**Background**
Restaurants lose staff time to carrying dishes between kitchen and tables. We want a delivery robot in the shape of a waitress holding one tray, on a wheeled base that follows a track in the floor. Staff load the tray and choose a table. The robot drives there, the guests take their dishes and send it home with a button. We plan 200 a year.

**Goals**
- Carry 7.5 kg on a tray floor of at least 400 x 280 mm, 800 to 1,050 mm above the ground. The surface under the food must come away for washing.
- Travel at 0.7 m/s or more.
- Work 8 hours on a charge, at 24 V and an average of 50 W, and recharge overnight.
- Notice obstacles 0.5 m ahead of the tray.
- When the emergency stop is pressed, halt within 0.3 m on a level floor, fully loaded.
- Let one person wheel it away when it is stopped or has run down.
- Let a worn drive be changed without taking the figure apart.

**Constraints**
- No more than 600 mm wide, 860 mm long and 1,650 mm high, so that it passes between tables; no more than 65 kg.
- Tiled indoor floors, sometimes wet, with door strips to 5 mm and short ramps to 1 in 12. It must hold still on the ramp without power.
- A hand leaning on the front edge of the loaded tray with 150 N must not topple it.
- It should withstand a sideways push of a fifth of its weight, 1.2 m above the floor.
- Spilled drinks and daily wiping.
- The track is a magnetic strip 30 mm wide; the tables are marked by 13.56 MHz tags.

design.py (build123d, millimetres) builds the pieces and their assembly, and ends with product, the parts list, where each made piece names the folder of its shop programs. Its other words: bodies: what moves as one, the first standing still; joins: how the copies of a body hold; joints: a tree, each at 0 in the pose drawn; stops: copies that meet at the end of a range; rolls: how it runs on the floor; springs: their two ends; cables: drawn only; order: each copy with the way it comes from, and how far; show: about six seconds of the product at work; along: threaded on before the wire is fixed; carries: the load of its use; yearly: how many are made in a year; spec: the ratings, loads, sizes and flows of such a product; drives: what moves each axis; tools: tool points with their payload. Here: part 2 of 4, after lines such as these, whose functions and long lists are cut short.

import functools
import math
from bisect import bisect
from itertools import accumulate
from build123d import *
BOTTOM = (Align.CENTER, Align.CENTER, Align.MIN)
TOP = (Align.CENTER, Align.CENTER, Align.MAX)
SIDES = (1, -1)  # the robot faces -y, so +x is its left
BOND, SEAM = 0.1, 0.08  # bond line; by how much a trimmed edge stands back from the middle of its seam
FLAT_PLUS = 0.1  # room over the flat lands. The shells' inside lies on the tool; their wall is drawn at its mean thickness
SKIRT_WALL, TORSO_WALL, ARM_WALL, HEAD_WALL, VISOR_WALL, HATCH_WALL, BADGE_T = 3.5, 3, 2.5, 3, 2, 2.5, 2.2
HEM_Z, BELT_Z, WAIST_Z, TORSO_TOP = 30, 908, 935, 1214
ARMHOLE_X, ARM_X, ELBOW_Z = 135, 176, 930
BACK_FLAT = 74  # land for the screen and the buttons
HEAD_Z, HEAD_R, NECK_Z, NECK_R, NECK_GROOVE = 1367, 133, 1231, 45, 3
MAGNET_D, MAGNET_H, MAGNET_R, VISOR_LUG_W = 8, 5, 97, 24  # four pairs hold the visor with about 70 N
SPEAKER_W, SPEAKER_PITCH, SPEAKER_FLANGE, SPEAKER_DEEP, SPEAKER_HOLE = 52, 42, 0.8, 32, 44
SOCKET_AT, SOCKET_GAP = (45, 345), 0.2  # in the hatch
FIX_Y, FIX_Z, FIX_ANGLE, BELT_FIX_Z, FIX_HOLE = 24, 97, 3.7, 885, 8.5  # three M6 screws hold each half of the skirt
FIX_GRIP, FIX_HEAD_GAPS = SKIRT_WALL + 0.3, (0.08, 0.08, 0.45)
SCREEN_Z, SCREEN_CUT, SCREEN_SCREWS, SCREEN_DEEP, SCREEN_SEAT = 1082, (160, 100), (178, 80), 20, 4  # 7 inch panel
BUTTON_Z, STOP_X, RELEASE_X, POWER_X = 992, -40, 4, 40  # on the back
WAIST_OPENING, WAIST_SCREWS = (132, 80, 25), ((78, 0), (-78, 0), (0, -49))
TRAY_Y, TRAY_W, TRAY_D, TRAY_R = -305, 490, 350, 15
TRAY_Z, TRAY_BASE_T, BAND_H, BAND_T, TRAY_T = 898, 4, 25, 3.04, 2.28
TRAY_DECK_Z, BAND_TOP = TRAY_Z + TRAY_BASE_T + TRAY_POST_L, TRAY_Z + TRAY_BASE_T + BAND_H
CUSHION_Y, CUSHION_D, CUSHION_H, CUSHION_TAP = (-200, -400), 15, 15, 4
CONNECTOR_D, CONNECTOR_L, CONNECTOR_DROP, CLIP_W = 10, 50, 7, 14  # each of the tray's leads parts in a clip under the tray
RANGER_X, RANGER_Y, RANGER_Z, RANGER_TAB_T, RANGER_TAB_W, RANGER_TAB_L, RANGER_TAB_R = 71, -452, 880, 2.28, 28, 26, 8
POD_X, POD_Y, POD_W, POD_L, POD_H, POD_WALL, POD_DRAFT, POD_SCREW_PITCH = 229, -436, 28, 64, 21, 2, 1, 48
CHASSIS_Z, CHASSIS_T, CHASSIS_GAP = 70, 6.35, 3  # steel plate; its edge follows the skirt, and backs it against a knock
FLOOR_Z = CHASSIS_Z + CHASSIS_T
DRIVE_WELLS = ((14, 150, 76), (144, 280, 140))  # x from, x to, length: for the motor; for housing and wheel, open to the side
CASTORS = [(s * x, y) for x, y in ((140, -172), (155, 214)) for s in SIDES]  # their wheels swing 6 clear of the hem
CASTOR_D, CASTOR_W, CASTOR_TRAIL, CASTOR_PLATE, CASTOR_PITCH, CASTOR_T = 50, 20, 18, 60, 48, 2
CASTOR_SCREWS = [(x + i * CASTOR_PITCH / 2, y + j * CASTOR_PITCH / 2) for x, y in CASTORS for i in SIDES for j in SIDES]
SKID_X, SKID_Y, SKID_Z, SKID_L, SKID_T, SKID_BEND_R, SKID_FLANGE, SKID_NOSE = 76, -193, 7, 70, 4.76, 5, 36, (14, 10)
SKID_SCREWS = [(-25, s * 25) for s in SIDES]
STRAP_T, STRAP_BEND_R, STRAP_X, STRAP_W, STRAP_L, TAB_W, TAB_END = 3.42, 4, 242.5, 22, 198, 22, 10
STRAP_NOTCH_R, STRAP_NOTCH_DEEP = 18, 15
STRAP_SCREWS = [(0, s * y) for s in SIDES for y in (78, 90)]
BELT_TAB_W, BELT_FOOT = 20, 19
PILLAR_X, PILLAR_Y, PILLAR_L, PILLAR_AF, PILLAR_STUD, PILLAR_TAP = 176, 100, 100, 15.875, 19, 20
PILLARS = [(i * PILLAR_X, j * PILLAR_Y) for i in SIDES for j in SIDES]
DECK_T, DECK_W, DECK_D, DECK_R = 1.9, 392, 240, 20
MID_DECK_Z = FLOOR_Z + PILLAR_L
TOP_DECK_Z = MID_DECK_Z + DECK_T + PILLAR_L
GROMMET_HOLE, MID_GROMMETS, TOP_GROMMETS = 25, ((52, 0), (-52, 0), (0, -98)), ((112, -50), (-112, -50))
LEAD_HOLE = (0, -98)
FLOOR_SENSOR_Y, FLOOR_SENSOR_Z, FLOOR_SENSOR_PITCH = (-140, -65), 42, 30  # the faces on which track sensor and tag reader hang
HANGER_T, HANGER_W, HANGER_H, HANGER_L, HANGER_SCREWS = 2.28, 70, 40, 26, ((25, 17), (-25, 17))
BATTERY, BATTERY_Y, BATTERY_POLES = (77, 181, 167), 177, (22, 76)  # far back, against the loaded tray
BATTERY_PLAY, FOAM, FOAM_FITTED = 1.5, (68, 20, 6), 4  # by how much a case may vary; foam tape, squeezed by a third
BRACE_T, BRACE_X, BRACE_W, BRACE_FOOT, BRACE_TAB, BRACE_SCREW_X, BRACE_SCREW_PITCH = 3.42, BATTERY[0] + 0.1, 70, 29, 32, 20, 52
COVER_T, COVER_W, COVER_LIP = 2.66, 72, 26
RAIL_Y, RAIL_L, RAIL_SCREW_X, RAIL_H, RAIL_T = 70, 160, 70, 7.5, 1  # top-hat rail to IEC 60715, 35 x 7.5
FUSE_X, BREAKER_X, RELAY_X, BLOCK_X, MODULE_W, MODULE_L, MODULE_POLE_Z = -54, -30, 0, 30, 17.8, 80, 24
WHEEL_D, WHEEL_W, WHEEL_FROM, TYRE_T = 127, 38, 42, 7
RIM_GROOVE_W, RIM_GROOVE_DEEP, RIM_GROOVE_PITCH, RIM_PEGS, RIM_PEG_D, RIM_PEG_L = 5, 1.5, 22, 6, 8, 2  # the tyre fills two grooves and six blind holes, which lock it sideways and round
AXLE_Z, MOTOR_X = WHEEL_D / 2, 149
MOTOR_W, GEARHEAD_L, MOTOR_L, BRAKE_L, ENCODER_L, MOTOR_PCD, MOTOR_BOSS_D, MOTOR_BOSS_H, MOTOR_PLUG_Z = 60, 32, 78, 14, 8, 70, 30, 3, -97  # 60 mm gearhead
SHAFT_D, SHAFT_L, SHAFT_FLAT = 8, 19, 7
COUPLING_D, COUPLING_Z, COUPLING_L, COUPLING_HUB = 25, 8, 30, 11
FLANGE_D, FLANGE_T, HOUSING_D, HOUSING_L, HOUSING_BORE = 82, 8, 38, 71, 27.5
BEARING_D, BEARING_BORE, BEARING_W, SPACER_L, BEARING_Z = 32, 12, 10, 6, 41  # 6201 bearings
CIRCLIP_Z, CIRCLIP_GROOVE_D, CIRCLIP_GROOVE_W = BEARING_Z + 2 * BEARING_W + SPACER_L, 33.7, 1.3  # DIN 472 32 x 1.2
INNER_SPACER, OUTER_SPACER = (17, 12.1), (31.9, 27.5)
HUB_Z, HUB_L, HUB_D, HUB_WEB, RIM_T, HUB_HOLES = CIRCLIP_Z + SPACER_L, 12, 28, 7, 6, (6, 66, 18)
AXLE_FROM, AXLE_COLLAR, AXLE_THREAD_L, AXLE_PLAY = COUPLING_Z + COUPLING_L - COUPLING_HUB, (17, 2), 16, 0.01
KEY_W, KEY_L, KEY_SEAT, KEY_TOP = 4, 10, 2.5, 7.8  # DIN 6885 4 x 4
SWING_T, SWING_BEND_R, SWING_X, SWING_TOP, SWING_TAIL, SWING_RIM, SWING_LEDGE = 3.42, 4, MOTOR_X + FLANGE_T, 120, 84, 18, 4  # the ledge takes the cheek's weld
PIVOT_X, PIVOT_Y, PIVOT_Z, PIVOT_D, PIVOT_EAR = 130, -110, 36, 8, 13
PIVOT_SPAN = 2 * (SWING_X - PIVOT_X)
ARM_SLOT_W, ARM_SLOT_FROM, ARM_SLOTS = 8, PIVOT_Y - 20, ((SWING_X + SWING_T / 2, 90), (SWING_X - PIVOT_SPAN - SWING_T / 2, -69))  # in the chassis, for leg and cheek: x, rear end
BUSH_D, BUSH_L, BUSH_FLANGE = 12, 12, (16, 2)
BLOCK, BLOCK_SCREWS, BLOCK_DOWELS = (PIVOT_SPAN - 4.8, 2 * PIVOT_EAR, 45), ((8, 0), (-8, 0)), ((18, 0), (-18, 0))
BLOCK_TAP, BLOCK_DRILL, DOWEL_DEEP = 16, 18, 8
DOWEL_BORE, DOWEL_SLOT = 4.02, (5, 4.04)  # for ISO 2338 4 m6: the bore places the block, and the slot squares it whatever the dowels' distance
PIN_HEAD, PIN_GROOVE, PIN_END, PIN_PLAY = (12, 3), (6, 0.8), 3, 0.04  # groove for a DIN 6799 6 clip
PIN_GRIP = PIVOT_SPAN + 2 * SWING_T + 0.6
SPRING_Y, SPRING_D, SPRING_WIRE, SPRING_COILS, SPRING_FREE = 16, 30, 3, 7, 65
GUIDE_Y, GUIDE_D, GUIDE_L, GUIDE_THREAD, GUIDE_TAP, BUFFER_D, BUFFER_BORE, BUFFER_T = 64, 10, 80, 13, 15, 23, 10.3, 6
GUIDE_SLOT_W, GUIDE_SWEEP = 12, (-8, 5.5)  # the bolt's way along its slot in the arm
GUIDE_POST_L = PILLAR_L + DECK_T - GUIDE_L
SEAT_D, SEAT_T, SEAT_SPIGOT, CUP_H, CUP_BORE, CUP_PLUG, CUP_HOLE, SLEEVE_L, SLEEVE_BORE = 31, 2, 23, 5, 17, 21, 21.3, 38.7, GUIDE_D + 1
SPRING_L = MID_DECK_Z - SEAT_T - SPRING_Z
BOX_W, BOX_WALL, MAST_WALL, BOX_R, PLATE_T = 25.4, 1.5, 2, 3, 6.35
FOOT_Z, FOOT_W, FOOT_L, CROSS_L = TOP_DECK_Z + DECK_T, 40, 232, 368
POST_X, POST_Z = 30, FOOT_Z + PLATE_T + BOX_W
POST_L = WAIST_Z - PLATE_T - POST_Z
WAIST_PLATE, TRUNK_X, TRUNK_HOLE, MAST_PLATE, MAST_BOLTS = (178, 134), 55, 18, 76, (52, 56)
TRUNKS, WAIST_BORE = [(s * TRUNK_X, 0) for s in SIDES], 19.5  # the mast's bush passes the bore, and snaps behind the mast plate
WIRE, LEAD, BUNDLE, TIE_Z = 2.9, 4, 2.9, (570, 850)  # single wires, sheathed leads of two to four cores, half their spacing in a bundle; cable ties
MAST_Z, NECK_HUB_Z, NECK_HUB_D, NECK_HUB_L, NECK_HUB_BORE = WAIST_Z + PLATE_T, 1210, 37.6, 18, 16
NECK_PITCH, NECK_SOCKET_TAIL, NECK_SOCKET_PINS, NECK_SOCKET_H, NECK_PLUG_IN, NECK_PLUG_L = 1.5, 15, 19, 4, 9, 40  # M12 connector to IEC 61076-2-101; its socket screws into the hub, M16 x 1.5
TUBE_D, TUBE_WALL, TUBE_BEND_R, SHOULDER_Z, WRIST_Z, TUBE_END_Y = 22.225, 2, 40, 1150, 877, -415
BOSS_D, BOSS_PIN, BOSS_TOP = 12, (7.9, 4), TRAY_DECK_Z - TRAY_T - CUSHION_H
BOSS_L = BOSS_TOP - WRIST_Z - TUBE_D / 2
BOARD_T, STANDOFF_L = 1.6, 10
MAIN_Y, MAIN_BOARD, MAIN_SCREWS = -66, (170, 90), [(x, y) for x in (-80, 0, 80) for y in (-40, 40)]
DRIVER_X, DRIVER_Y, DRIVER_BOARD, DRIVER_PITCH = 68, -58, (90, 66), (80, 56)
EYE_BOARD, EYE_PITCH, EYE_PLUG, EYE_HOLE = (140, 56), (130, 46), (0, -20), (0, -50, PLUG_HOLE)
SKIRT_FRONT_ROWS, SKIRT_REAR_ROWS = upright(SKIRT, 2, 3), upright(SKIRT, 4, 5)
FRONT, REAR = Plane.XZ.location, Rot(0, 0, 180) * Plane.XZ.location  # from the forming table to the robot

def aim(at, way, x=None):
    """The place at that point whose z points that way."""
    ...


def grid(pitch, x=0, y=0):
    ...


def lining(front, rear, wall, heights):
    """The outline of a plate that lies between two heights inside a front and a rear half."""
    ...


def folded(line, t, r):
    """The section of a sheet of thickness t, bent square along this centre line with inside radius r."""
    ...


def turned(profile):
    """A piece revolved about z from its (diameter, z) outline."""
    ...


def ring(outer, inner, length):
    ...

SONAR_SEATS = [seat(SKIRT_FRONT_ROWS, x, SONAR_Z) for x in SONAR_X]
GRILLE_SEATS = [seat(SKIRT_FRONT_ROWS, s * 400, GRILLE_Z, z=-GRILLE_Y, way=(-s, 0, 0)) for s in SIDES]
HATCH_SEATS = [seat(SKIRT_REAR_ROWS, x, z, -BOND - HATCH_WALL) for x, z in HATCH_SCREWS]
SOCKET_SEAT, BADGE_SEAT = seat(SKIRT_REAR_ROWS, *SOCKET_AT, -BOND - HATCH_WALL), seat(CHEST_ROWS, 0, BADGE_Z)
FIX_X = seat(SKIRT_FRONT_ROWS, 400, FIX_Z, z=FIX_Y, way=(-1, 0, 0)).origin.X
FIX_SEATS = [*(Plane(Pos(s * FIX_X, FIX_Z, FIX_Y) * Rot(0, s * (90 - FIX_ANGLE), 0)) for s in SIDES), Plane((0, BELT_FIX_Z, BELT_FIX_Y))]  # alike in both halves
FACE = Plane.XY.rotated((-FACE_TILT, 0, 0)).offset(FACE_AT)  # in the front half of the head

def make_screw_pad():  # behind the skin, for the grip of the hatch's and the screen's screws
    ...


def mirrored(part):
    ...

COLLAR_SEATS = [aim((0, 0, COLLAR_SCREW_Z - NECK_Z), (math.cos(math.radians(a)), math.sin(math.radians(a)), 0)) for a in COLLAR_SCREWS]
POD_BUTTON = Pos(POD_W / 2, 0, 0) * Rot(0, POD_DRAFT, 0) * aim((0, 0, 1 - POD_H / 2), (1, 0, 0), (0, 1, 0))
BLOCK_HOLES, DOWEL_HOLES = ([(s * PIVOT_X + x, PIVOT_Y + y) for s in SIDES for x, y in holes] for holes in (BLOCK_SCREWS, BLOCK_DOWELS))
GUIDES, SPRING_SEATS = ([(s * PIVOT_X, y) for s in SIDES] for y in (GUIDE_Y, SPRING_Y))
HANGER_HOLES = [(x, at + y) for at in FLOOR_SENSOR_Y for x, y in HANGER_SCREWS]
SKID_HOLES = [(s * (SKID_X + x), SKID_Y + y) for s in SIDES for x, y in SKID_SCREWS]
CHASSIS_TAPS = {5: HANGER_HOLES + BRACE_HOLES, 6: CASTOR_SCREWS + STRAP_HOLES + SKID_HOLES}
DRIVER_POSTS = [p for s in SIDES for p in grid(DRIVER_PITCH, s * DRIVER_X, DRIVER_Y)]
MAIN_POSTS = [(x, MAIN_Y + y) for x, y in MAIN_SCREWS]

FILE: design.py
def make_chassis():
    outline = lining(SKIRT_FRONT_ROWS, SKIRT_REAR_ROWS, SKIRT_WALL + CHASSIS_GAP, (CHASSIS_Z, FLOOR_Z))
    with BuildPart() as plate:
        with BuildSketch() as sketch:
            add(outline)
            for x0, x1, length in DRIVE_WELLS:
                with GridLocations(x0 + x1, 0, 2, 1):
                    Rectangle(x1 - x0, length, mode=Mode.SUBTRACT)
            fillet(sketch.vertices().filter_by(lambda v: abs(v.Y) < 80), 5)
            for x, end in ARM_SLOTS:
                with Locations(*[(s * x, (ARM_SLOT_FROM + end) / 2) for s in SIDES]):
                    SlotOverall(end - ARM_SLOT_FROM, ARM_SLOT_W, rotation=90, mode=Mode.SUBTRACT)
            with Locations(LEAD_HOLE):
                Circle(TRUNK_HOLE / 2, mode=Mode.SUBTRACT)
            for d, holes in (*CHASSIS_TAPS.items(), (8.5, PILLARS + GUIDES), (6.6, BLOCK_HOLES), (4, DOWEL_HOLES)):
                with Locations(*holes):
                    Circle(d / 2, mode=Mode.SUBTRACT)
        extrude(amount=CHASSIS_T)
    return plate.part


def make_skid():
    """Hangs under the chassis by its flange; both ends of the runner are ramped, to ride over a door strip."""
    t, half, sole, (run, rise) = SKID_T, SKID_L / 2, SKID_Z - CHASSIS_Z, SKID_NOSE
    with BuildPart() as skid:
        extrude(Plane.XZ * folded([(-t / 2, sole), (-t / 2, -t / 2), (-SKID_FLANGE, -t / 2)], t, SKID_BEND_R), half, both=True)
        with BuildSketch(Plane.YZ) as side:
            Polygon((-half, 0), (-half, sole + rise), (run - half, sole), (half - run, sole), (half, sole + rise), (half, 0), align=None)
            fillet(side.vertices().filter_by(lambda v: v.Y < 0), 6)
        extrude(amount=SKID_FLANGE, both=True, mode=Mode.INTERSECT)
        fillet(skid.edges().filter_by(Axis.Z).group_by(Axis.X)[0], 5)
        with Locations(*SKID_SCREWS):
            Cylinder(6.6 / 2, 2 * t, mode=Mode.SUBTRACT)
    return skid.part


def make_side_strap():
    """Bridges a wheel's well, and comes off to let the wheel out; each tab takes one half of the skirt."""
    t, x = STRAP_T, -FIX_GRIP - STRAP_T / 2
    with BuildPart() as tab:
        extrude(Plane.XZ * folded([(x, FIX_Z - FLOOR_Z + TAB_END), (x, t / 2), (STRAP_X - FIX_X + 6, t / 2)], t, STRAP_BEND_R), TAB_W / 2, both=True)
        fillet(tab.edges().filter_by(Axis.X).group_by(Axis.Z)[-1], 5)
        with Locations(aim((x, 0, FIX_Z - FLOOR_Z), (1, 0, 0))):
            Cylinder(8.7 / 2, 2 * t, mode=Mode.SUBTRACT)  # M6 self-clinching nut
    with BuildPart() as strap:
        with BuildSketch():
            SlotOverall(STRAP_L, STRAP_W, rotation=90)
            with Locations((STRAP_NOTCH_DEEP - STRAP_NOTCH_R - STRAP_W / 2, 0)):
                Circle(STRAP_NOTCH_R, mode=Mode.SUBTRACT)  # room for the wheel's nut as it rises
            with Locations(*STRAP_SCREWS):
                Circle(6.6 / 2, mode=Mode.SUBTRACT)
        extrude(amount=t)
        with Locations(*[Pos(FIX_X - STRAP_X, s * FIX_Y) * Rot(0, 0, s * FIX_ANGLE) for s in SIDES]):
            add(tab.part)
    return strap.part


def hexagon_post(length, tap):
    with BuildPart() as post:
        with BuildSketch():
            RegularPolygon(PILLAR_AF / 2, 6, major_radius=False)
        extrude(amount=length)
        add(turned([(0, -PILLAR_STUD), (6.4, -PILLAR_STUD), (8, 0.8 - PILLAR_STUD), (8, -2), (6.2, -2), (6.2, 0), (0, 0)]))  # M8 stud with its relief
        with Locations((0, 0, length)):
            Cylinder(8 / 2, tap, align=TOP, mode=Mode.SUBTRACT)
            Cylinder(6.8 / 2, tap + 3, align=TOP, mode=Mode.SUBTRACT)
    return post.part


def make_pillar():
    return hexagon_post(PILLAR_L, PILLAR_TAP)


def make_guide_post():
    return hexagon_post(GUIDE_POST_L, GUIDE_TAP)


def deck(holes):
    with BuildPart() as sheet:
        with BuildSketch():
            RectangleRounded(DECK_W, DECK_D, DECK_R)
            for d, places in ((8.5, PILLARS), *holes):
                with Locations(*places):
                    Circle(d / 2, mode=Mode.SUBTRACT)
        extrude(amount=DECK_T)
    return sheet.part


def make_middle_deck():
    with BuildPart() as sheet:
        add(deck([(SLEEVE_BORE, GUIDES), (CUP_HOLE, SPRING_SEATS), (GROMMET_HOLE, MID_GROMMETS), (4.2, DRIVER_POSTS)]))
        with BuildSketch():
            with Locations((0, BATTERY_Y)):
                RectangleRounded(2 * (BRACE_X + BATTERY_PLAY) + 4, BATTERY[1] + 2 * BATTERY_PLAY + 4, 3)
        extrude(amount=DECK_T, mode=Mode.SUBTRACT)
    return sheet.part


def make_top_deck():
    """The guide bolts draw out through it, to change a buffer."""
    return deck([(GUIDE_D + 10, GUIDES), (GROMMET_HOLE, TOP_GROMMETS), (4.2, MAIN_POSTS), (6.4, [(s * RAIL_SCREW_X, RAIL_Y) for s in SIDES])])


def make_sensor_hanger():
    t = HANGER_T
    with BuildPart() as hanger:
        extrude(Plane.YZ * folded([(t / 2, -HANGER_H), (t / 2, -t / 2), (HANGER_L, -t / 2)], t, t), HANGER_W / 2, both=True)
        fillet(hanger.edges().filter_by(Axis.Y).group_by(Axis.Z)[0], 4)
        with Locations(*HANGER_SCREWS):
            Cylinder(5.5 / 2, 10, mode=Mode.SUBTRACT)
        with BuildSketch(Plane.XZ):  # slots set the height over the floor
            with Locations(*[(s * FLOOR_SENSOR_PITCH / 2, FLOOR_SENSOR_Z - CHASSIS_Z) for s in SIDES]):
                SlotOverall(14, 4.5, rotation=90)
        extrude(amount=-2 * t, mode=Mode.SUBTRACT)
    return hanger.part


def make_battery_brace():
    t, top = BRACE_T, BATTERY[2] + FOAM_FITTED - BRACE_T / 2
    with BuildPart() as brace:
        extrude(Plane.XZ * folded([(BRACE_FOOT, t / 2), (t / 2, t / 2), (t / 2, top), (BRACE_FOOT, top)], t, t), BRACE_W / 2, both=True)
        with BuildSketch(Plane.YZ):  # the top is a tab, so that a key reaches the foot
            with Locations(*[(s * (BRACE_TAB + BRACE_W) / 2, top + t / 2) for s in SIDES]):
                RectangleRounded(BRACE_W, 26, 5)
        extrude(amount=BRACE_FOOT, mode=Mode.SUBTRACT)
        with BuildSketch():  # slots set it against the battery
            with Locations(*[(BRACE_SCREW_X, s * BRACE_SCREW_PITCH / 2) for s in SIDES]):
                SlotCenterToCenter(2 * BATTERY_PLAY, 5.5)
        extrude(amount=t, mode=Mode.SUBTRACT)
        with Locations((BRACE_SCREW_X, 0, top)):
            Cylinder(6.4 / 2, 10, mode=Mode.SUBTRACT)  # M5 self-clinching nut
    return brace.part


def make_battery_cover():
    """Presses foam tape on both batteries, from above and with its lips."""
    t, y = COVER_T, BATTERY[1] / 2 + FOAM_FITTED + COVER_T / 2
    with BuildPart() as cover:
        extrude(Plane.YZ * folded([(-y, -COVER_LIP), (-y, t / 2), (y, t / 2), (y, -COVER_LIP)], t, t), COVER_W / 2, both=True)
        with BuildSketch():
            RectangleRounded(2 * (BRACE_X + BRACE_FOOT), BRACE_W, 6)
            with GridLocations(2 * (BRACE_X + BRACE_SCREW_X), 0, 2, 1):
                SlotCenterToCenter(2 * BATTERY_PLAY, 5.5, mode=Mode.SUBTRACT)
        extrude(amount=t)
    return cover.part


# ---------------------------------------------------------------- Drive units
WEB_Z, PIN_Z, SWING_NOSE = SWING_TOP - AXLE_Z, PIVOT_Z - AXLE_Z, PIVOT_Y - PIVOT_EAR  # about the axle


def swing_arm():
    """The left trailing arm, about the axle on its leg's inner face: a leg for the drive and the pivot, and a web for the spring and the buffers.
    The leg is a fork: with the wheel and four screws off, motor and housing drop out under the chassis."""
    t, low = SWING_T, PIN_Z - PIVOT_EAR
    with BuildPart() as arm:
        extrude(Plane.XZ * folded([(t / 2, low), (t / 2, WEB_Z + t / 2), (-PIVOT_SPAN - t - SWING_LEDGE, WEB_Z + t / 2)], t, SWING_BEND_R), 130, both=True)
        with BuildSketch(Plane.YZ) as side:
            Polygon((SWING_NOSE, low), (MOTOR_W / 2, low), (SWING_TAIL, WEB_Z - SWING_RIM), (SWING_TAIL, WEB_Z + t), (SWING_NOSE, WEB_Z + t), align=None)
            SlotCenterPoint((0, low), (0, 0), HOUSING_D + 0.2, mode=Mode.SUBTRACT)
            fillet(side.vertices().filter_by(lambda v: v.Y < WEB_Z and abs(v.X) > HOUSING_D / 2 + 1), 10)
            fillet(side.vertices().group_by(Axis.Y)[0].filter_by(lambda v: abs(v.X) < HOUSING_D / 2 + 1), 2)
            with PolarLocations(MOTOR_PCD / 2, 4, 45):
                Circle(5.5 / 2, mode=Mode.SUBTRACT)
            with Locations((PIVOT_Y, PIN_Z)):
                Circle(PIVOT_D / 2, mode=Mode.SUBTRACT)
        extrude(amount=80, both=True, mode=Mode.INTERSECT)
        with BuildSketch(Plane((PIVOT_X - SWING_X, 0, WEB_Z))):
            with Locations((0, SPRING_Y)):
                Circle(CUP_HOLE / 2)
            with Locations((0, GUIDE_Y + sum(GUIDE_SWEEP) / 2)):
                SlotCenterToCenter(GUIDE_SWEEP[1] - GUIDE_SWEEP[0], GUIDE_SLOT_W, rotation=90)
        extrude(amount=t, mode=Mode.SUBTRACT)
    return arm.part


def make_swing_cheek():
    """Welded under the arm's web, which it closes to a channel; it holds the inner end of the pivot pin."""
    low, rim = PIN_Z - PIVOT_EAR, WEB_Z - SWING_RIM
    with BuildPart() as cheek:
        with BuildSketch() as side:
            Polygon((SWING_NOSE, low), (PIVOT_Y + PIVOT_EAR, low), (PIVOT_Y + 3 * PIVOT_EAR, rim), (SWING_TAIL, rim), (SWING_TAIL, WEB_Z), (SWING_NOSE, WEB_Z), align=None)
            fillet(side.vertices().filter_by(lambda v: v.Y < WEB_Z), 10)
            with Locations((PIVOT_Y, PIN_Z)):
                Circle(PIVOT_D / 2, mode=Mode.SUBTRACT)
        extrude(amount=SWING_T / 2, both=True)
    return cheek.part


def make_swing_arm_left():
    return swing_arm()


def make_swing_arm_right():
    return mirrored(swing_arm())


def make_pivot_block():
    """Its foot, z = 0, lies against the underside of the chassis."""
    with BuildPart() as block:
        with BuildSketch():
            RectangleRounded(*BLOCK[:2], 3)
        extrude(amount=BLOCK[2])
        with Locations(*BLOCK_SCREWS):
            Cylinder(6 / 2, BLOCK_TAP, align=BOTTOM, mode=Mode.SUBTRACT)
            Cylinder(5 / 2, BLOCK_DRILL, align=BOTTOM, mode=Mode.SUBTRACT)
        with BuildSketch():
            with Locations(BLOCK_DOWELS[0]):
                Circle(DOWEL_BORE / 2)
            with Locations(BLOCK_DOWELS[1]):
                SlotOverall(*DOWEL_SLOT)
        extrude(amount=DOWEL_DEEP, mode=Mode.SUBTRACT)
        with Locations(aim((0, 0, CHASSIS_Z - PIVOT_Z), (1, 0, 0))):
            Cylinder(BUSH_D / 2, BLOCK[0], mode=Mode.SUBTRACT)
        chamfer(block.edges().filter_by(GeomType.CIRCLE).filter_by(lambda e: abs(e.radius - BUSH_D / 2) < 0.01), 0.4)
    return block.part


PIN_D = PIVOT_D - PIN_PLAY
PIN_PROFILE = [(PIN_D - 1, -PIN_GRIP - PIN_GROOVE[1] - PIN_END), (PIN_D, 0.5 - PIN_GRIP - PIN_GROOVE[1] - PIN_END), (PIN_D, 0), (PIN_HEAD[0], 0), (PIN_HEAD[0], PIN_HEAD[1])]


def make_pivot_pin():
    with BuildPart() as pin:
        add(turned([(0, PIN_PROFILE[0][1]), *PIN_PROFILE, (0, PIN_HEAD[1])]))
        with BuildSketch(Plane.XY.offset(-PIN_GRIP)):
            Circle(PIVOT_D)
            Circle(PIN_GROOVE[0] / 2, mode=Mode.SUBTRACT)
        extrude(amount=-PIN_GROOVE[1], mode=Mode.SUBTRACT)
    return pin.part


HOUSING_OUTSIDE = [(HOUSING_D - 2, HOUSING_L), (HOUSING_D, HOUSING_L - 1), (HOUSING_D, FLANGE_T), (FLANGE_D, FLANGE_T), (FLANGE_D, 0)]
HOUSING_SEAT = [(BEARING_D + 1.6, HOUSING_L), (BEARING_D, HOUSING_L - 0.8), (BEARING_D, BEARING_Z), (HOUSING_BORE, BEARING_Z)]
HOUSING_PILOT = [(MOTOR_BOSS_D + 1.05, 0), (MOTOR_BOSS_D + 0.05, 0.5), (MOTOR_BOSS_D + 0.05, MOTOR_BOSS_H + 0.5), (HOUSING_BORE, MOTOR_BOSS_H + 0.5)]


def make_bearing_housing():
    with BuildPart() as housing:
        add(turned(HOUSING_OUTSIDE + HOUSING_PILOT + HOUSING_SEAT[::-1]))
        with Locations((0, 0, CIRCLIP_Z)):
            Cylinder(CIRCLIP_GROOVE_D / 2, CIRCLIP_GROOVE_W, align=BOTTOM, mode=Mode.SUBTRACT)
        with PolarLocations(MOTOR_PCD / 2, 4, 45):
            Cylinder(5.5 / 2, FLANGE_T, align=BOTTOM, mode=Mode.SUBTRACT)
    return housing.part


AXLE_D, AXLE_NECK = BEARING_BORE - AXLE_PLAY, HUB_Z + HUB_L - 0.5
AXLE_END = AXLE_NECK + AXLE_THREAD_L
AXLE_OUTER = [(6.4, AXLE_END), (8, AXLE_END - 0.8), (8, AXLE_NECK), (AXLE_D - 0.8, AXLE_NECK), (AXLE_D, AXLE_NECK - 0.4), (AXLE_D, BEARING_Z), (AXLE_COLLAR[0], BEARING_Z), (AXLE_COLLAR[0], BEARING_Z - AXLE_COLLAR[1])]
AXLE_INNER = [(SHAFT_D - 1, AXLE_FROM), (SHAFT_D - 0.02, AXLE_FROM + 0.5), (SHAFT_D - 0.02, BEARING_Z - AXLE_COLLAR[1])]
KEY_Z, AXLE_RELIEF = HUB_Z + KEY_L / 2, (6.2, 2)


def make_axle():
    with BuildPart() as axle:
        add(turned([(0, AXLE_END), *AXLE_OUTER, *AXLE_INNER[::-1], (0, AXLE_FROM)]))
        with BuildSketch(Plane.XY.offset(AXLE_NECK)):  # relief of the M8 thread
            Circle(5)
            Circle(AXLE_RELIEF[0] / 2, mode=Mode.SUBTRACT)
        extrude(amount=AXLE_RELIEF[1], mode=Mode.SUBTRACT)
        with BuildSketch(Plane.YZ.offset(BEARING_BORE / 2 - KEY_SEAT)):
            with Locations((0, KEY_Z)):
                SlotOverall(KEY_L, KEY_W, rotation=90)
        extrude(amount=KEY_W, mode=Mode.SUBTRACT)
        with Locations((SHAFT_FLAT - SHAFT_D / 2, 0, AXLE_FROM)):
            Box(2, SHAFT_D, COUPLING_HUB - 1, align=(Align.MIN, Align.CENTER, Align.MIN), mode=Mode.SUBTRACT)
    return axle.part


def make_inner_spacer():
    return ring(*INNER_SPACER, SPACER_L)


def make_outer_spacer():
    return ring(*OUTER_SPACER, SPACER_L)


RIM_D = WHEEL_D - 2 * TYRE_T
HUB_OUTSIDE = [(HUB_D - 1, HUB_Z + HUB_L), (HUB_D, HUB_Z + HUB_L - 0.5), (HUB_D, HUB_Z + HUB_WEB), (RIM_D, HUB_Z + HUB_WEB), (RIM_D, WHEEL_FROM)]
HUB_INSIDE = [(RIM_D - 2 * RIM_T + 1, WHEEL_FROM), (RIM_D - 2 * RIM_T, WHEEL_FROM + 0.5), (RIM_D - 2 * RIM_T, HUB_Z), (BEARING_BORE + 0.6, HUB_Z), (BEARING_BORE, HUB_Z + 0.3)]


TREAD_Z = WHEEL_FROM + WHEEL_W / 2
RIM_GROOVES = [TREAD_Z + (s * RIM_GROOVE_PITCH - RIM_GROOVE_W) / 2 for s in SIDES]
RIM_PEG_SEATS = [p * aim((0, 0, TREAD_Z), (1, 0, 0)) for p in PolarLocations(RIM_D / 2, RIM_PEGS, 180 / RIM_PEGS)]
RIM_PEG_TIP = RIM_PEG_L + 0.3 * RIM_PEG_D


def tyre_keys():
    """What the tyre fills in the hub's rim."""
    peg = turned([(0, -RIM_PEG_TIP), (RIM_PEG_D, -RIM_PEG_L), (RIM_PEG_D, 1), (0, 1)])
    band = ring(RIM_D + 2, RIM_D - 2 * RIM_GROOVE_DEEP, RIM_GROOVE_W)
    return [*(p * peg for p in RIM_PEG_SEATS), *(Pos(0, 0, z) * band for z in RIM_GROOVES)]


def make_wheel_hub():
    with BuildPart() as hub:
        add(turned(HUB_OUTSIDE + HUB_INSIDE + [(BEARING_BORE, HUB_Z + HUB_L)]))
        add(tyre_keys(), mode=Mode.SUBTRACT)
        with BuildSketch(Plane.XY.offset(HUB_Z)):
            Rectangle(KEY_TOP, KEY_W, align=(Align.MIN, Align.CENTER))
            with PolarLocations(HUB_HOLES[1] / 2, HUB_HOLES[0]):
                Circle(HUB_HOLES[2] / 2)
        extrude(amount=HUB_L, mode=Mode.SUBTRACT)
    return hub.part


def make_tyre():
    with BuildPart() as tyre:
        with BuildSketch(Plane.XZ) as section:
            edge = WHEEL_D / 2 - WHEEL_W / 2 * math.tan(math.radians(1))  # the tread is crowned by its draft
            Polygon((RIM_D / 2, 0), (edge, 0), (WHEEL_D / 2, WHEEL_W / 2), (edge, WHEEL_W), (RIM_D / 2, WHEEL_W), align=None)
            fillet(section.vertices().group_by(Axis.X)[1], 4)
        revolve(axis=Axis.Z)
        add([Pos(0, 0, -WHEEL_FROM) * key for key in tyre_keys()])
    return tyre.part


CUP_PROFILE = [(SEAT_SPIGOT - 1, SEAT_T + CUP_H), (SEAT_SPIGOT, SEAT_T + CUP_H - 0.5), (SEAT_SPIGOT, SEAT_T), (SEAT_D, SEAT_T), (SEAT_D, 0), (CUP_PLUG, 0), (CUP_PLUG, -SWING_T)]


def make_spring_cup():
    return turned(CUP_PROFILE + [(CUP_BORE, -SWING_T), (CUP_BORE, SEAT_T + CUP_H)])


def make_buffer_sleeve():
    return ring(BUFFER_D, SLEEVE_BORE, SLEEVE_L)


def make_spring():
    return ring(SPRING_D, SPRING_D - 2 * SPRING_WIRE, SPRING_L)


def make_buffer():
    return ring(BUFFER_D, BUFFER_BORE, BUFFER_T)


# ---------------------------------------------------------------- Frames
def box_tube(length, wall=BOX_WALL):
    with BuildPart() as tube:
        with BuildSketch():
            RectangleRounded(BOX_W, BOX_W, BOX_R)
            RectangleRounded(BOX_W - 2 * wall, BOX_W - 2 * wall, BOX_R - wall, mode=Mode.SUBTRACT)
        extrude(amount=length)
    return tube.part


def make_cross_rail():
    return box_tube(CROSS_L)


def make_frame_post():
    return box_tube(POST_L)


def make_mast():
    return box_tube(NECK_HUB_Z - MAST_Z, MAST_WALL)


def make_frame_foot():
    with BuildPart() as foot:
        with BuildSketch():
            RectangleRounded(FOOT_W, FOOT_L, 16)
            with GridLocations(0, 2 * PILLAR_Y, 1, 2):
                Circle(9 / 2, mode=Mode.SUBTRACT)
        extrude(amount=PLATE_T)
    return foot.part


def make_waist_plate():
    with BuildPart() as plate:
        with BuildSketch():
            Ellipse(WAIST_PLATE[0] / 2, WAIST_PLATE[1] / 2)
            for d, holes in ((6.6, grid(MAST_BOLTS)), (6, WAIST_SCREWS), (TRUNK_HOLE, TRUNKS), (WAIST_BORE, [(0, 0)]), (8, [(-POST_X, 0), (POST_X, 0)])):
                with Locations(*holes):
                    Circle(d / 2, mode=Mode.SUBTRACT)
        extrude(amount=PLATE_T)
    return plate.part


def make_belt_bracket():
    """Hangs under the waist plate, and takes the top screw of one half of the skirt."""
    t, drop = STRAP_T, WAIST_Z - PLATE_T - BELT_FIX_Z
    with BuildPart() as bracket:
        extrude(Plane.YZ * folded([(t / 2, -drop - TAB_END), (t / 2, -t / 2), (BELT_FOOT, -t / 2)], t, t), BELT_TAB_W / 2, both=True)
        fillet(bracket.edges().filter_by(Axis.Y).group_by(Axis.Z)[0], 5)
        with Locations(aim((0, 0, -drop), (0, 1, 0))):
            Cylinder(8.7 / 2, 10, mode=Mode.SUBTRACT)  # M6 self-clinching nut
    return bracket.part


def make_mast_plate():
    with BuildPart() as plate:
        with BuildSketch():
            RectangleRounded(MAST_PLATE, MAST_PLATE, 10)
            Circle(TRUNK_HOLE / 2, mode=Mode.SUBTRACT)
            with GridLocations(*MAST_BOLTS, 2, 2):
                Circle(6 / 2, mode=Mode.SUBTRACT)
        extrude(amount=PLATE_T)
    return plate.part


def arm_tube():
    """The left arm's bone, about the mast's axis at shoulder height."""
    drop = WRIST_Z - SHOULDER_Z
    with BuildPart() as tube:
        with BuildLine() as path:
            FilletPolyline((BOX_W / 2, 0, 0), (ARM_X, 0, 0), (ARM_X, 0, drop), (ARM_X, TUBE_END_Y, drop), radius=TUBE_BEND_R)
        with BuildSketch(Plane.YZ.offset(BOX_W / 2)):
            Circle(TUBE_D / 2)
            Circle(TUBE_D / 2 - TUBE_WALL, mode=Mode.SUBTRACT)
        sweep(path=path.line)
        with Locations(*[(ARM_X, y, drop) for y in CUSHION_Y]):
            Cylinder(8 / 2, TUBE_D, align=BOTTOM, mode=Mode.SUBTRACT)
    return tube.part


def make_arm_tube_left():
    return arm_tube()


def make_arm_tube_right():
    return mirrored(arm_tube())


BOSS_PROFILE, BOSS_TAP = [(BOSS_D - 1, BOSS_L), (BOSS_D, BOSS_L - 0.5), (BOSS_D, 0), (BOSS_PIN[0], 0), (BOSS_PIN[0], -BOSS_PIN[1])], 12


def make_tray_boss():
    with BuildPart() as boss:
        add(turned([(0, BOSS_L), *BOSS_PROFILE, (0, -BOSS_PIN[1])]))
        with Locations((0, 0, BOSS_L)):
            Cylinder(4 / 2, BOSS_TAP, align=TOP, mode=Mode.SUBTRACT)
            Cylinder(3.3 / 2, BOSS_TAP + 2, align=TOP, mode=Mode.SUBTRACT)
    return boss.part


NECK_HUB_PROFILE = [(NECK_HUB_D - 2, NECK_HUB_L), (NECK_HUB_D, NECK_HUB_L - 1), (NECK_HUB_D, 0)]


def make_neck_hub():
    with BuildPart() as hub:
        add(turned(NECK_HUB_PROFILE + [(NECK_HUB_BORE, 0), (NECK_HUB_BORE, NECK_HUB_L)]))
        with Locations(*[Pos(0, 0, NECK_Z - NECK_HUB_Z) * place for place in COLLAR_SEATS]):
            Cylinder(5 / 2, NECK_HUB_D, align=BOTTOM, mode=Mode.SUBTRACT)
    return hub.part


# ---------------------------------------------------------------- Boards
def board(size, screws):
    with BuildPart() as card:
        with BuildSketch():
            RectangleRounded(*size, 3)
            with Locations(*screws):
                Circle(3.2 / 2, mode=Mode.SUBTRACT)
        extrude(amount=BOARD_T)
    return card.part


def make_main_board():
    return board(MAIN_BOARD, MAIN_SCREWS)


def make_driver_board():
    return board(DRIVER_BOARD, grid(DRIVER_PITCH))


def make_eye_board():
    return board(EYE_BOARD, grid(EYE_PITCH))


# ---------------------------------------------------------------- Bought parts and units, to their data sheets
SHEET_PANEL = 2  # the panel for which a data sheet draws a fitting's nut


def screw(d, length, head, high, key=0, crown=0.1):
    """Bears on z = 0. key: across the flats of its socket, 0 for a cross recess; crown: the share by which its head narrows."""
    with BuildPart() as part:
        add(turned([(0, -length), (0.78 * d, -length), (d, 0.12 * d - length), (d, 0), (head, 0), (head, high * max(1 - 1.4 * crown, 0.15)), (head * (1 - crown), high), (0, high)]))
        with BuildSketch(Plane.XY.offset(high)):
            if key:
                RegularPolygon(key / 2, 6, major_radius=False)
            else:
                with PolarLocations(0, 2, 0, 180):
                    Rectangle(0.5 * head, 0.12 * head)
        extrude(amount=-0.55 * high, mode=Mode.SUBTRACT)
    return part.part


def make_cap_screw(d, length):  # ISO 4762
    return screw(d, length, *{3: (5.5, 3, 2.5), 4: (7, 4, 3), 5: (8.5, 5, 4), 6: (10, 6, 5), 8: (13, 8, 6)}[d])


def make_button_screw(d, length):  # ISO 7380
    return screw(d, length, *{4: (7.6, 2.2, 2.5), 5: (9.5, 2.75, 3)}[d], 0.5)


def make_skirt_screw():  # ISO 7380-2 M6x12
    with BuildPart() as part:
        add(screw(6, 12, 10.5, 3.3, 4, 0.5))
        add(ring(13.6, 8, 1.2))
    return part.part


def make_pan_screw(d, length):  # ISO 7045, and tapping screws
    return screw(d, length, *{2.9: (5.5, 2.4), 3: (5.6, 2.4), 4.2: (8, 3.5)}[d], 0, 0.4)

def make_nut(d, flats, high, z=0, turn=0):
    with BuildPart() as nut:
        with BuildSketch(Plane.XY.offset(z)):
            RegularPolygon(flats / 2, 6, major_radius=False, rotation=turn)
            Circle(d / 2, mode=Mode.SUBTRACT)
        extrude(amount=high)
    return nut.part


def make_lock_nut(d):  # ISO 7040
    flats, metal, high = {3: (5.5, 2.4, 4), 8: (13, 6.8, 9.2)}[d]
    with BuildPart() as nut:
        add(make_nut(d, flats, metal))
        add(turned([(d, metal), (0.94 * flats, metal), (0.8 * flats, high), (d, high)]))
    return nut.part


def make_guide_bolt():  # ISO 7379 10 x 80, M8
    with BuildPart() as bolt:
        add(screw(GUIDE_D - 0.04, GUIDE_L, 16, 7, 5))
        with Locations((0, 0, -GUIDE_L)):
            Cylinder(8 / 2, GUIDE_THREAD, align=TOP)
    return bolt.part


def make_set_screw():  # ISO 4026 M4x6
    with BuildPart() as part:
        add(turned([(0, -6), (3.1, -6), (4, -5.5), (4, 0), (0, 0)]))
        with BuildSketch():
            RegularPolygon(1, 6, major_radius=False)
        extrude(amount=-2.3, mode=Mode.SUBTRACT)
    return part.part


def make_dowel():  # ISO 2338 4x12
    return turned([(0, 0), (3.2, 0), (4, 0.4), (4, 11.6), (3.2, 12), (0, 12)])


def make_clinch_nut(d):
    shank, wide, high = {5: (6.4, 8.7, 2), 6: (8.7, 11, 4)}[d]
    return turned([(d, -0.9), (shank, -0.9), (shank, 0), (wide, 0), (wide, high), (d, high)])


def make_insert():  # M5x8
    return turned([(5, -8), (6, -8), (6, 0), (5, 0)])


def clip(outer, inner, thick, gap):
    with BuildPart() as part:
        add(ring(outer, inner, thick))
        Box(outer, gap, thick, align=(Align.MIN, Align.CENTER, Align.MIN), mode=Mode.SUBTRACT)
    return part.part


def make_key():
    with BuildPart() as key:
        with BuildSketch(Plane.YZ):
            SlotOverall(KEY_L, KEY_W, rotation=90)
        extrude(amount=KEY_W)
    return key.part


def make_bush():
    return turned([(PIVOT_D, -BUSH_L + BUSH_FLANGE[1]), (BUSH_D, -BUSH_L + BUSH_FLANGE[1]), (BUSH_D, 0), (BUSH_FLANGE[0], 0), BUSH_FLANGE, (PIVOT_D, BUSH_FLANGE[1])])


def make_grommet():
    return turned([(19, -4), (31, -4), (31, -2), (GROMMET_HOLE, -2), (GROMMET_HOLE, 0), (31, 0), (31, 2), (19, 2)])


def make_cable_bush(plate):
    """Its slit shank snaps behind a plate of that thickness."""
    grip, d = plate + 0.15, TRUNK_HOLE - 0.1
    with BuildPart() as bush:
        add(turned([(15, -1.5), (22, -1.5), (22, 0), (d, 0), (d, grip), (d + 1.2, grip), (d - 1, grip + 3), (15, grip + 3)]))
        with PolarLocations(0, 3, 0, 180):
            Box(30, 2, 20, align=BOTTOM, mode=Mode.SUBTRACT)
    return bush.part


def make_cable_tie():
    """Drawn round a frame post and the leads on either side of it."""
    with BuildPart() as tie:
        for grow, mode in ((1.3, Mode.ADD), (0.02, Mode.SUBTRACT)):
            with BuildSketch():
                RectangleRounded(BOX_W + 2 * grow, BOX_W + 2 * grow, BOX_R + grow)
                with Locations(*[(TRUNK_X - POST_X + BUNDLE, s * BUNDLE) for s in SIDES], (-BOX_W / 2 - LEAD / 2 - 0.2, 0)):
                    Circle(LEAD / 2 + 0.1 + grow)
                make_hull()
            extrude(amount=4.8 / 2, both=True, mode=mode)
        with Locations((0, BOX_W / 2 + 0.5, 0)):
            Box(8, 5.6, 7.9, align=(Align.CENTER, Align.MIN, Align.CENTER))
    return tie.part


MOTOR_HOLES = [(p.position.X, p.position.Y) for p in PolarLocations(MOTOR_PCD / 2, 4, 45)]


def make_gear_motor():
    with BuildPart() as motor:
        with BuildSketch():
            RectangleRounded(MOTOR_W, MOTOR_W, 4)
        extrude(amount=-GEARHEAD_L)
        Cylinder(MOTOR_BOSS_D / 2, MOTOR_BOSS_H, align=BOTTOM)
        tail = -GEARHEAD_L - MOTOR_L
        add(turned([(0, -GEARHEAD_L), (MOTOR_W - 2, -GEARHEAD_L), (MOTOR_W - 2, tail + 3), (MOTOR_W - 8, tail), (0, tail)]))
        add(turned([(0, tail), (46, tail), (46, tail - BRAKE_L), (40, tail - BRAKE_L), (40, tail - BRAKE_L - ENCODER_L), (0, tail - BRAKE_L - ENCODER_L)]))  # brake and encoder
        with Locations((0, MOTOR_W / 2, MOTOR_PLUG_Z)):
            Box(18, 14, 12)  # keyed socket for motor, brake and encoder
        with Locations(*MOTOR_HOLES):
            Cylinder(5 / 2, 12, align=TOP, mode=Mode.SUBTRACT)
        Cylinder(SHAFT_D / 2 + 0.1, 16, mode=Mode.SUBTRACT)
    return motor.part


def make_motor_shaft():
    with BuildPart() as shaft:
        add(turned([(0, -8), (SHAFT_D, -8), (SHAFT_D, SHAFT_L - 0.4), (SHAFT_D - 0.8, SHAFT_L), (0, SHAFT_L)]))
        with Locations((SHAFT_FLAT - SHAFT_D / 2, 0, SHAFT_L)):
            Box(2, SHAFT_D, 12, align=(Align.MIN, Align.CENTER, Align.MAX), mode=Mode.SUBTRACT)
    return shaft.part


JAW_L, SET_SCREW_Z = COUPLING_L - 2 * COUPLING_HUB, 5


def jaws(angles):
    with BuildSketch(mode=Mode.PRIVATE) as sketch:
        with PolarLocations(0, len(angles), angles[0]):
            Polygon((0, 0), (20, -20 * math.tan(math.pi / 8)), (20, 20 * math.tan(math.pi / 8)), align=None)
        Circle(COUPLING_D / 2, mode=Mode.INTERSECT)
        Circle(6, mode=Mode.SUBTRACT)
    return sketch.sketch


def make_coupling_hub():
    claws = jaws((45, 225))
    with BuildPart() as hub:
        add(ring(COUPLING_D, SHAFT_D, COUPLING_HUB))
        extrude(Pos(0, 0, COUPLING_HUB) * claws, JAW_L - 0.5, dir=(0, 0, 1))
        with Locations(aim((0, 0, SET_SCREW_Z), (1, 0, 0))):
            Cylinder(4 / 2, COUPLING_D, align=BOTTOM, mode=Mode.SUBTRACT)
    return hub.part


def make_coupling_spider():
    claws = jaws((45, 135, 225, 315))
    with BuildPart() as spider:
        add(ring(COUPLING_D - 0.4, 7, JAW_L))
        extrude(claws, JAW_L, dir=(0, 0, 1), mode=Mode.SUBTRACT)
    return spider.part


CASTOR_AXLE = aim((-CASTOR_TRAIL, 0, CASTOR_D / 2 - CHASSIS_Z), (0, 1, 0))


def make_castor_plate():
    with BuildPart() as plate:
        with BuildSketch():
            RectangleRounded(CASTOR_PLATE, CASTOR_PLATE, 5)
            with GridLocations(CASTOR_PITCH, CASTOR_PITCH, 2, 2):
                Circle(6.2 / 2, mode=Mode.SUBTRACT)
        extrude(amount=-CASTOR_T)
        add(turned([(0, -2), (29, -2), (37, -5.9), (8, -5.9), (8, -12.1), (11.6, -12.1), (7.2, -14), (0, -14)]))  # upper race and king pin
    return plate.part


def make_castor_fork():
    with BuildPart() as fork:
        extrude(Plane.YZ * folded([(-13.5, -60), (-13.5, -11), (13.5, -11), (13.5, -60)], CASTOR_T, 3), 50, both=True)
        with BuildSketch(Plane.XZ):
            with Locations((-CASTOR_TRAIL, CASTOR_D / 2 - CHASSIS_Z)):
                Circle(7.8)
            with Locations((0, -14)):
                Rectangle(40, 8)
            make_hull()
        extrude(amount=20, both=True, mode=Mode.INTERSECT)
        add(turned([(0, -10), (40, -10), (37, -6), (0, -6)]))  # lower race
        Cylinder(4.1, 30, mode=Mode.SUBTRACT)
        with Locations(CASTOR_AXLE):
            Cylinder(3, 30)
            with Locations((0, 0, 16.4), (0, 0, -16.4)):
                Cylinder(5, 3.8)
    return fork.part


def make_castor_wheel():
    with BuildPart() as wheel:
        with Locations(CASTOR_AXLE):
            Cylinder(CASTOR_D / 2, CASTOR_W)
        fillet(wheel.edges().filter_by(GeomType.CIRCLE), 3)
        with Locations(CASTOR_AXLE):
            with Locations((0, 0, CASTOR_W / 2), (0, 0, -CASTOR_W / 2)):
                Cylinder(16.5, 12.4, mode=Mode.SUBTRACT)
            Cylinder(7.4, CASTOR_W + 4.6)
            Cylinder(3.1, 30, mode=Mode.SUBTRACT)
    return wheel.part


def make_battery():
    with BuildPart() as battery:
        with BuildSketch():
            RectangleRounded(*BATTERY[:2], 4)
        extrude(amount=BATTERY[2])
        with Locations(*[(BATTERY_POLES[0], j * BATTERY_POLES[1], BATTERY[2]) for j in SIDES]):
            Box(34, 30, 12, align=TOP, mode=Mode.SUBTRACT)
            with Locations((0, 0, -12)):
                Cylinder(6, 6, align=BOTTOM)  # M5 terminal posts
    return battery.part


def floor_sensor(width, deep):
    """A potted box that hangs on its back face, y = 0, by two M4 threads."""
    with BuildPart() as case:
        with Locations((0, -deep / 2, -3.5)):
            Box(width, deep, 25)
        chamfer(case.edges().filter_by(Axis.Z), 2)
        with Locations(*[aim((s * FLOOR_SENSOR_PITCH / 2, 0, 0), (0, 1, 0)) for s in SIDES]):
            Cylinder(4 / 2, 10, align=TOP, mode=Mode.SUBTRACT)
    return case.part


def make_rail():
    t = RAIL_T
    with BuildPart() as rail:
        extrude(Plane.YZ * folded([(-17.5, RAIL_H - t / 2), (-13, RAIL_H - t / 2), (-13, t / 2), (13, t / 2), (13, RAIL_H - t / 2), (17.5, RAIL_H - t / 2)], t, 0.8), RAIL_L / 2, both=True)
        with GridLocations(2 * RAIL_SCREW_X, 0, 2, 1):
            Cylinder(5.5 / 2, 10, mode=Mode.SUBTRACT)
    return rail.part


def rail_module(width, high):
    """A DIN 43880 case on the rail's face; its catches reach under both lips."""
    half = [(MODULE_L / 2, -5), (MODULE_L / 2, 38), (22.5, 38), (22.5, high)]
    catch = [(17.6, 0), (17.6, -RAIL_T - 0.05), (17, -RAIL_T - 0.05), (18.6, -5)]
    with BuildPart() as case:
        with BuildSketch(Plane.YZ):
            Polygon(*catch, *half, *[(-y, z) for y, z in (catch + half)[::-1]], align=None)
        extrude(amount=width / 2, both=True)
        with Locations((0, 0, high)):
            Box(width - 8, 12, 7, align=BOTTOM)
    return case.part


def barrel(head, head_h, d, deep, recess=0):
    """A panel fitting: its head seats on z = 0, its threaded barrel goes through the panel, and its face may be sunk."""
    with BuildPart() as part:
        add(turned([(0, -deep), (d, -deep), (d, 0), (head, 0), (head, head_h - 0.6), (head - 1.2, head_h), (0, head_h)]))
        if recess:
            with Locations((0, 0, head_h)):
                Cylinder(recess[0] / 2, recess[1], align=TOP, mode=Mode.SUBTRACT)
    return part.part


def make_ranger():
    return turned([(0, -42), (12, -42), (18, -38), (18, 11), (17, 12), (14, 12), (14, 11.4), (0, 11.4)])


def make_ranger_ring():
    with BuildPart() as nut:
        add(ring(24, 18, 4))
        chamfer(nut.edges().group_by(Axis.Z)[-1].sort_by(SortBy.RADIUS)[-1], 0.6)
        with PolarLocations(24 / 2, 4, 45):
            Box(2, 2, 10, mode=Mode.SUBTRACT)
    return nut.part


def make_neck_socket():  # its hexagon bears on z = 0
    with BuildPart() as socket:
        add(make_nut(12, 18, NECK_SOCKET_H))
        add(turned([(0, -NECK_SOCKET_PINS), (8, -NECK_SOCKET_PINS), (8, -NECK_SOCKET_TAIL), (NECK_HUB_BORE, -NECK_SOCKET_TAIL), (NECK_HUB_BORE, 0), (0, 0)]))
        Cylinder(12 / 2, NECK_PLUG_IN - NECK_SOCKET_H + 0.5, align=TOP, mode=Mode.SUBTRACT)
    return socket.part


def make_neck_plug():  # its coupling screw bears on z = 0
    return turned([(0, -NECK_PLUG_IN), (12, -NECK_PLUG_IN), (12, 0), (15, 0), (15, 10), (14, 10), (14, NECK_PLUG_L - 10), (7, NECK_PLUG_L), (0, NECK_PLUG_L)])


def make_charge_socket():  # its flange bears on the panel's back, z = 0
    with BuildPart() as socket:
        add(turned([(0, -7.5), (16, -7.5), (16, -2.5), (19, -2.5), (19, 0), (16, 0), (16, 11.5), (13.2, 11.5), (13.2, 1), (0, 1)]))
        with Locations((0, 0, -12)):
            with PolarLocations(3.8, 3, 90):
                Cylinder(1, 21.5, align=BOTTOM)
    return socket.part


def push_switch(head, head_h, d, deep, recess, tabs, tab_l):
    with BuildPart() as switch:
        add(barrel(head, head_h, d, deep, recess))
        with Locations(*[(x, 0, -deep) for x in tabs]):
            Box(0.5, 2.5, tab_l, align=TOP)
    return switch.part


def make_stop_head():
    with BuildPart() as head:
        add(turned([(0, 10.2), (18, 10.2), (18, 20), (40, 20), (40, 39), (0, 39)]))
        fillet(head.edges().group_by(Axis.Z)[-1], 9.5)
    return head.part


def make_stop_nut():
    with BuildPart() as nut:
        with BuildSketch(Plane.XY.offset(-SHEET_PANEL)):
            Circle(29 / 2)
            Circle(22 / 2, mode=Mode.SUBTRACT)
            with PolarLocations(29 / 2, 12):
                Circle(1.45, mode=Mode.SUBTRACT)
        extrude(amount=-6)
    return nut.part


def make_stop_contacts():
    with BuildPart() as contacts:
        with Locations((0, 0, -13)):
            Box(29.5, 29.5, 6, align=TOP)
            Box(9.7, 38, 34, align=TOP)
    return contacts.part


def make_speaker():
    back = -SPEAKER_FLANGE - SPEAKER_DEEP
    with BuildPart() as speaker:
        with BuildSketch():
            RectangleRounded(SPEAKER_W, SPEAKER_W, 5)
            with GridLocations(SPEAKER_PITCH, SPEAKER_PITCH, 2, 2):
                Circle(3.4 / 2, mode=Mode.SUBTRACT)
        extrude(amount=-SPEAKER_FLANGE)
        add(turned([(0, -0.5), (47, -0.5), (44, back + 14), (40, back + 14), (40, back), (0, back)]))  # basket and magnet
        add(turned([(0, 0), (44, 0), (15, -11), (8, -8), (0, -7)]), mode=Mode.SUBTRACT)  # cone
        add(ring(51, 46, 1.2))  # card ring
    return speaker.part


def make_screen():
    with BuildPart() as screen:
        with BuildSketch():
            RectangleRounded(SCREEN_CUT[0] + 36, SCREEN_CUT[1] + 14, 5)
        extrude(amount=8)
        chamfer(screen.edges().group_by(Axis.Z)[-1], 1.5)
        with Locations((0, 0, 8)):
            Box(154, 86, 1, align=TOP, mode=Mode.SUBTRACT)
        with BuildSketch():
            RectangleRounded(SCREEN_CUT[0] - 2, SCREEN_CUT[1] - 2, 4)
        extrude(amount=-SCREEN_DEEP)
        with Locations(*[(x, y, SCREEN_SEAT) for x, y in grid(SCREEN_SCREWS)]):
            Cylinder(4.6 / 2, 10, mode=Mode.SUBTRACT)
            Cylinder(8.8 / 2, 10, align=BOTTOM, mode=Mode.SUBTRACT)
    return screen.part


def make_cushion():
    with BuildPart() as cushion:
        add(turned([(0, -10), (4, -10), (4, 0), (CUSHION_D, 0), (CUSHION_D, 1.5), (CUSHION_D - 1.5, CUSHION_H / 2), (CUSHION_D, CUSHION_H - 1.5), (CUSHION_D, CUSHION_H), (4, CUSHION_H), (4, CUSHION_H - CUSHION_TAP), (0, CUSHION_H - CUSHION_TAP)]))
    return cushion.part


def make_connector():
    """Plug and socket, screwed together."""
    half = [(CONNECTOR_D, 6), (CONNECTOR_D + 1, 6), (CONNECTOR_D + 1, 12), (9, 12), (9, CONNECTOR_L / 2 - 6), (6, CONNECTOR_L / 2), (0, CONNECTOR_L / 2)]
    return turned([(d, -z) for d, z in half[::-1]] + half)


def make_connector_clip():
    """About the connector's axis; its foot sticks to the face at y = CONNECTOR_DROP."""
    with BuildPart() as holder:
        with BuildSketch():
            Circle(CONNECTOR_D / 2 + 1.2)
            with Locations((0, CONNECTOR_DROP - BOND)):
                Rectangle(CLIP_W, 1.5, align=(Align.CENTER, Align.MAX))
            Circle(CONNECTOR_D / 2, mode=Mode.SUBTRACT)
            Rectangle(CONNECTOR_D - 1, CONNECTOR_D, align=(Align.CENTER, Align.MAX), mode=Mode.SUBTRACT)
        extrude(amount=5, both=True)
    return holder.part


# ---------------------------------------------------------------- Places
UP, DOWN, AHEAD, BEHIND = (0, 0, 1), (0, 0, -1), (0, -1, 0), (0, 1, 0)
FLIP = Rot(180, 0, 0)
AXLES = [aim((s * MOTOR_X, 0, AXLE_Z), (s, 0, 0), (0, s, 0)) for s in SIDES]
PIVOTS = [aim((s * (SWING_X + SWING_T), PIVOT_Y, PIVOT_Z), (s, 0, 0), UP) for s in SIDES]  # the pins pull out under the chassis' sides
COUPLING_HUBS = [a * p for a in AXLES for p in (Pos(0, 0, COUPLING_Z), Pos(0, 0, COUPLING_Z + COUPLING_L) * FLIP)]
CASTOR_PLACES = [Pos(x, y, CHASSIS_Z) * Rot(0, 0, -90) for x, y in CASTORS]
HANGERS = [Pos(0, y, CHASSIS_Z) for y in FLOOR_SENSOR_Y]
BATTERIES = [Pos(s * BATTERY[0] / 2, BATTERY_Y, FLOOR_Z) * Rot(0, 0, 90 - 90 * s) for s in SIDES]
BRACES = [Pos(s * BRACE_X, BATTERY_Y, FLOOR_Z) * Rot(0, 0, 90 - 90 * s) for s in SIDES]
BATTERY_TOP, COVER_Z, MODULE_Z = FLOOR_Z + BATTERY[2], FLOOR_Z + BATTERY[2] + FOAM_FITTED, FOOT_Z + RAIL_H
FOAM_PLACES = [
    *(Pos(s * BATTERY[0] / 2, BATTERY_Y, COVER_Z) * FLIP for s in SIDES),
    *(aim((0, BATTERY_Y + s * (BATTERY[1] / 2 + FOAM_FITTED), COVER_Z - COVER_LIP + FOAM[1] / 2), (0, -s, 0), (1, 0, 0)) for s in SIDES),
]
DRIVERS = [Pos(s * DRIVER_X, DRIVER_Y, MID_DECK_Z + STANDOFF_L) for s in SIDES]
MAIN = Pos(0, MAIN_Y, TOP_DECK_Z + STANDOFF_L)
SONARS, GRILLES = ([FRONT * p.location for p in seats] for seats in (SONAR_SEATS, GRILLE_SEATS))
SOCKET, HATCH_PLACES = REAR * SOCKET_SEAT.offset(-HATCH_WALL - SOCKET_GAP).location, [REAR * p.location for p in HATCH_SEATS]
SKIRT_FIXINGS = [half * p.location for half in (FRONT, REAR) for p in FIX_SEATS]
HALF_TURNS = [Rot(0, 0, 0), Rot(0, 0, 180)]
PANEL_T = TORSO_WALL + FLAT_PLUS
SCREEN, STOP, POWER, RELEASE = (REAR * Pos(x, z, BACK_FLAT + FLAT_PLUS) for x, z in ((0, SCREEN_Z), (STOP_X, BUTTON_Z), (POWER_X, BUTTON_Z), (RELEASE_X, BUTTON_Z)))
HEAD, NECK, NECK_SOCKET = Pos(0, 0, HEAD_Z), Pos(0, 0, NECK_Z), Pos(0, 0, NECK_HUB_Z + NECK_HUB_L)
HEAD_FACE = HEAD * FRONT * FACE.location
EYES = HEAD_FACE * Pos(0, 0, FLAT_PLUS + STANDOFF_L)
TRAY, TRAY_TOP = Pos(0, TRAY_Y, TRAY_Z), Pos(0, TRAY_Y, TRAY_DECK_Z)
RANGERS = [aim((s * RANGER_X, RANGER_Y, RANGER_Z), AHEAD, (1, 0, 0)) for s in SIDES]
PODS = [Pos(s * POD_X, POD_Y, TRAY_Z) * Rot(0, 0, 90 - 90 * s) for s in SIDES]
CALLS = [p * POD_BUTTON for p in PODS]
CONNECTORS = [aim((s * x, y, TRAY_Z - CONNECTOR_DROP), AHEAD, (1, 0, 0)) for s in SIDES for x, y in ((RANGER_X + 45, -352), (POD_X, -352))]  # for ranger and return button
FOREARMS = [aim((s * ARM_X, 0, 0), (1, 0, 0), BEHIND) for s in SIDES]


def at(part, points, z, base=Location()):
    """Copies that stand upright on these points at height z."""
    return [base * Pos(x, y, z) * part for x, y in points]


def under(part, points, z, base=Location()):
    """The same, upside down."""
    return [base * Pos(x, y, z) * FLIP * part for x, y in points]


def on(part, places, z=0.0, flip=False):
    """Copies on these places, z along each one's axis."""
    return [p * Pos(0, 0, z) * (FLIP if flip else Location()) * part for p in places]


if __name__ == "__main__":
    m5x10, m3x6, tapping, board_post = make_cap_screw(5, 10), make_cap_screw(3, 6), make_pan_screw(2.9, 6.5), ring(4.2, 3, STANDOFF_L)
    m8, m18, shell_screw, pad = make_lock_nut(8), make_nut(18, 24, 4), make_pan_screw(4.2, 13), make_screw_pad()
    spacer, grommet, clinch, magnet = make_inner_spacer(), make_grommet(), make_clinch_nut(5), Cylinder(MAGNET_D / 2, MAGNET_H, align=BOTTOM)
    bearings = [a * Pos(0, 0, BEARING_Z + k * (BEARING_W + SPACER_L)) for a in AXLES for k in (0, 1)]
    button, button_nut = turned([(0, -0.5), (14.5, -0.5), (14.5, 2.3), (0, 2.3)]), make_nut(19, 22, 3, -SHEET_PANEL - 3)
    cup = make_spring_cup()
    assembly = Compound(children=[
        Pos(0, 0, CHASSIS_Z) * make_chassis(),  # Chassis-1
        *on(make_castor_plate(), CASTOR_PLACES),  # Castor plate
        *on(make_castor_fork(), CASTOR_PLACES),  # Castor fork
        *on(make_castor_wheel(), CASTOR_PLACES),  # Castor wheel
        *under(make_cap_screw(6, 10), CASTOR_SCREWS, CHASSIS_Z - CASTOR_T),  # Castor screw
        *on(make_skid(), [Pos(0, SKID_Y) * turn * Pos(SKID_X, 0) for turn in HALF_TURNS], CHASSIS_Z),  # Skid
        *under(make_cap_screw(6, 12), SKID_HOLES, CHASSIS_Z - SKID_T),  # Skid screw
        *on(make_sensor_hanger(), HANGERS),  # Sensor hanger
        *under(m5x10, HANGER_HOLES, CHASSIS_Z - HANGER_T),  # Hanger screw
        Pos(0, FLOOR_SENSOR_Y[0], FLOOR_SENSOR_Z) * floor_sensor(130, 20),  # Track sensor-1
        Pos(0, FLOOR_SENSOR_Y[1], FLOOR_SENSOR_Z) * floor_sensor(80, 40),  # Tag reader-1
        *on(make_cap_screw(4, 10), [aim((s * FLOOR_SENSOR_PITCH / 2, y + HANGER_T, FLOOR_SENSOR_Z), BEHIND) for y in FLOOR_SENSOR_Y for s in SIDES]),  # Sensor screw
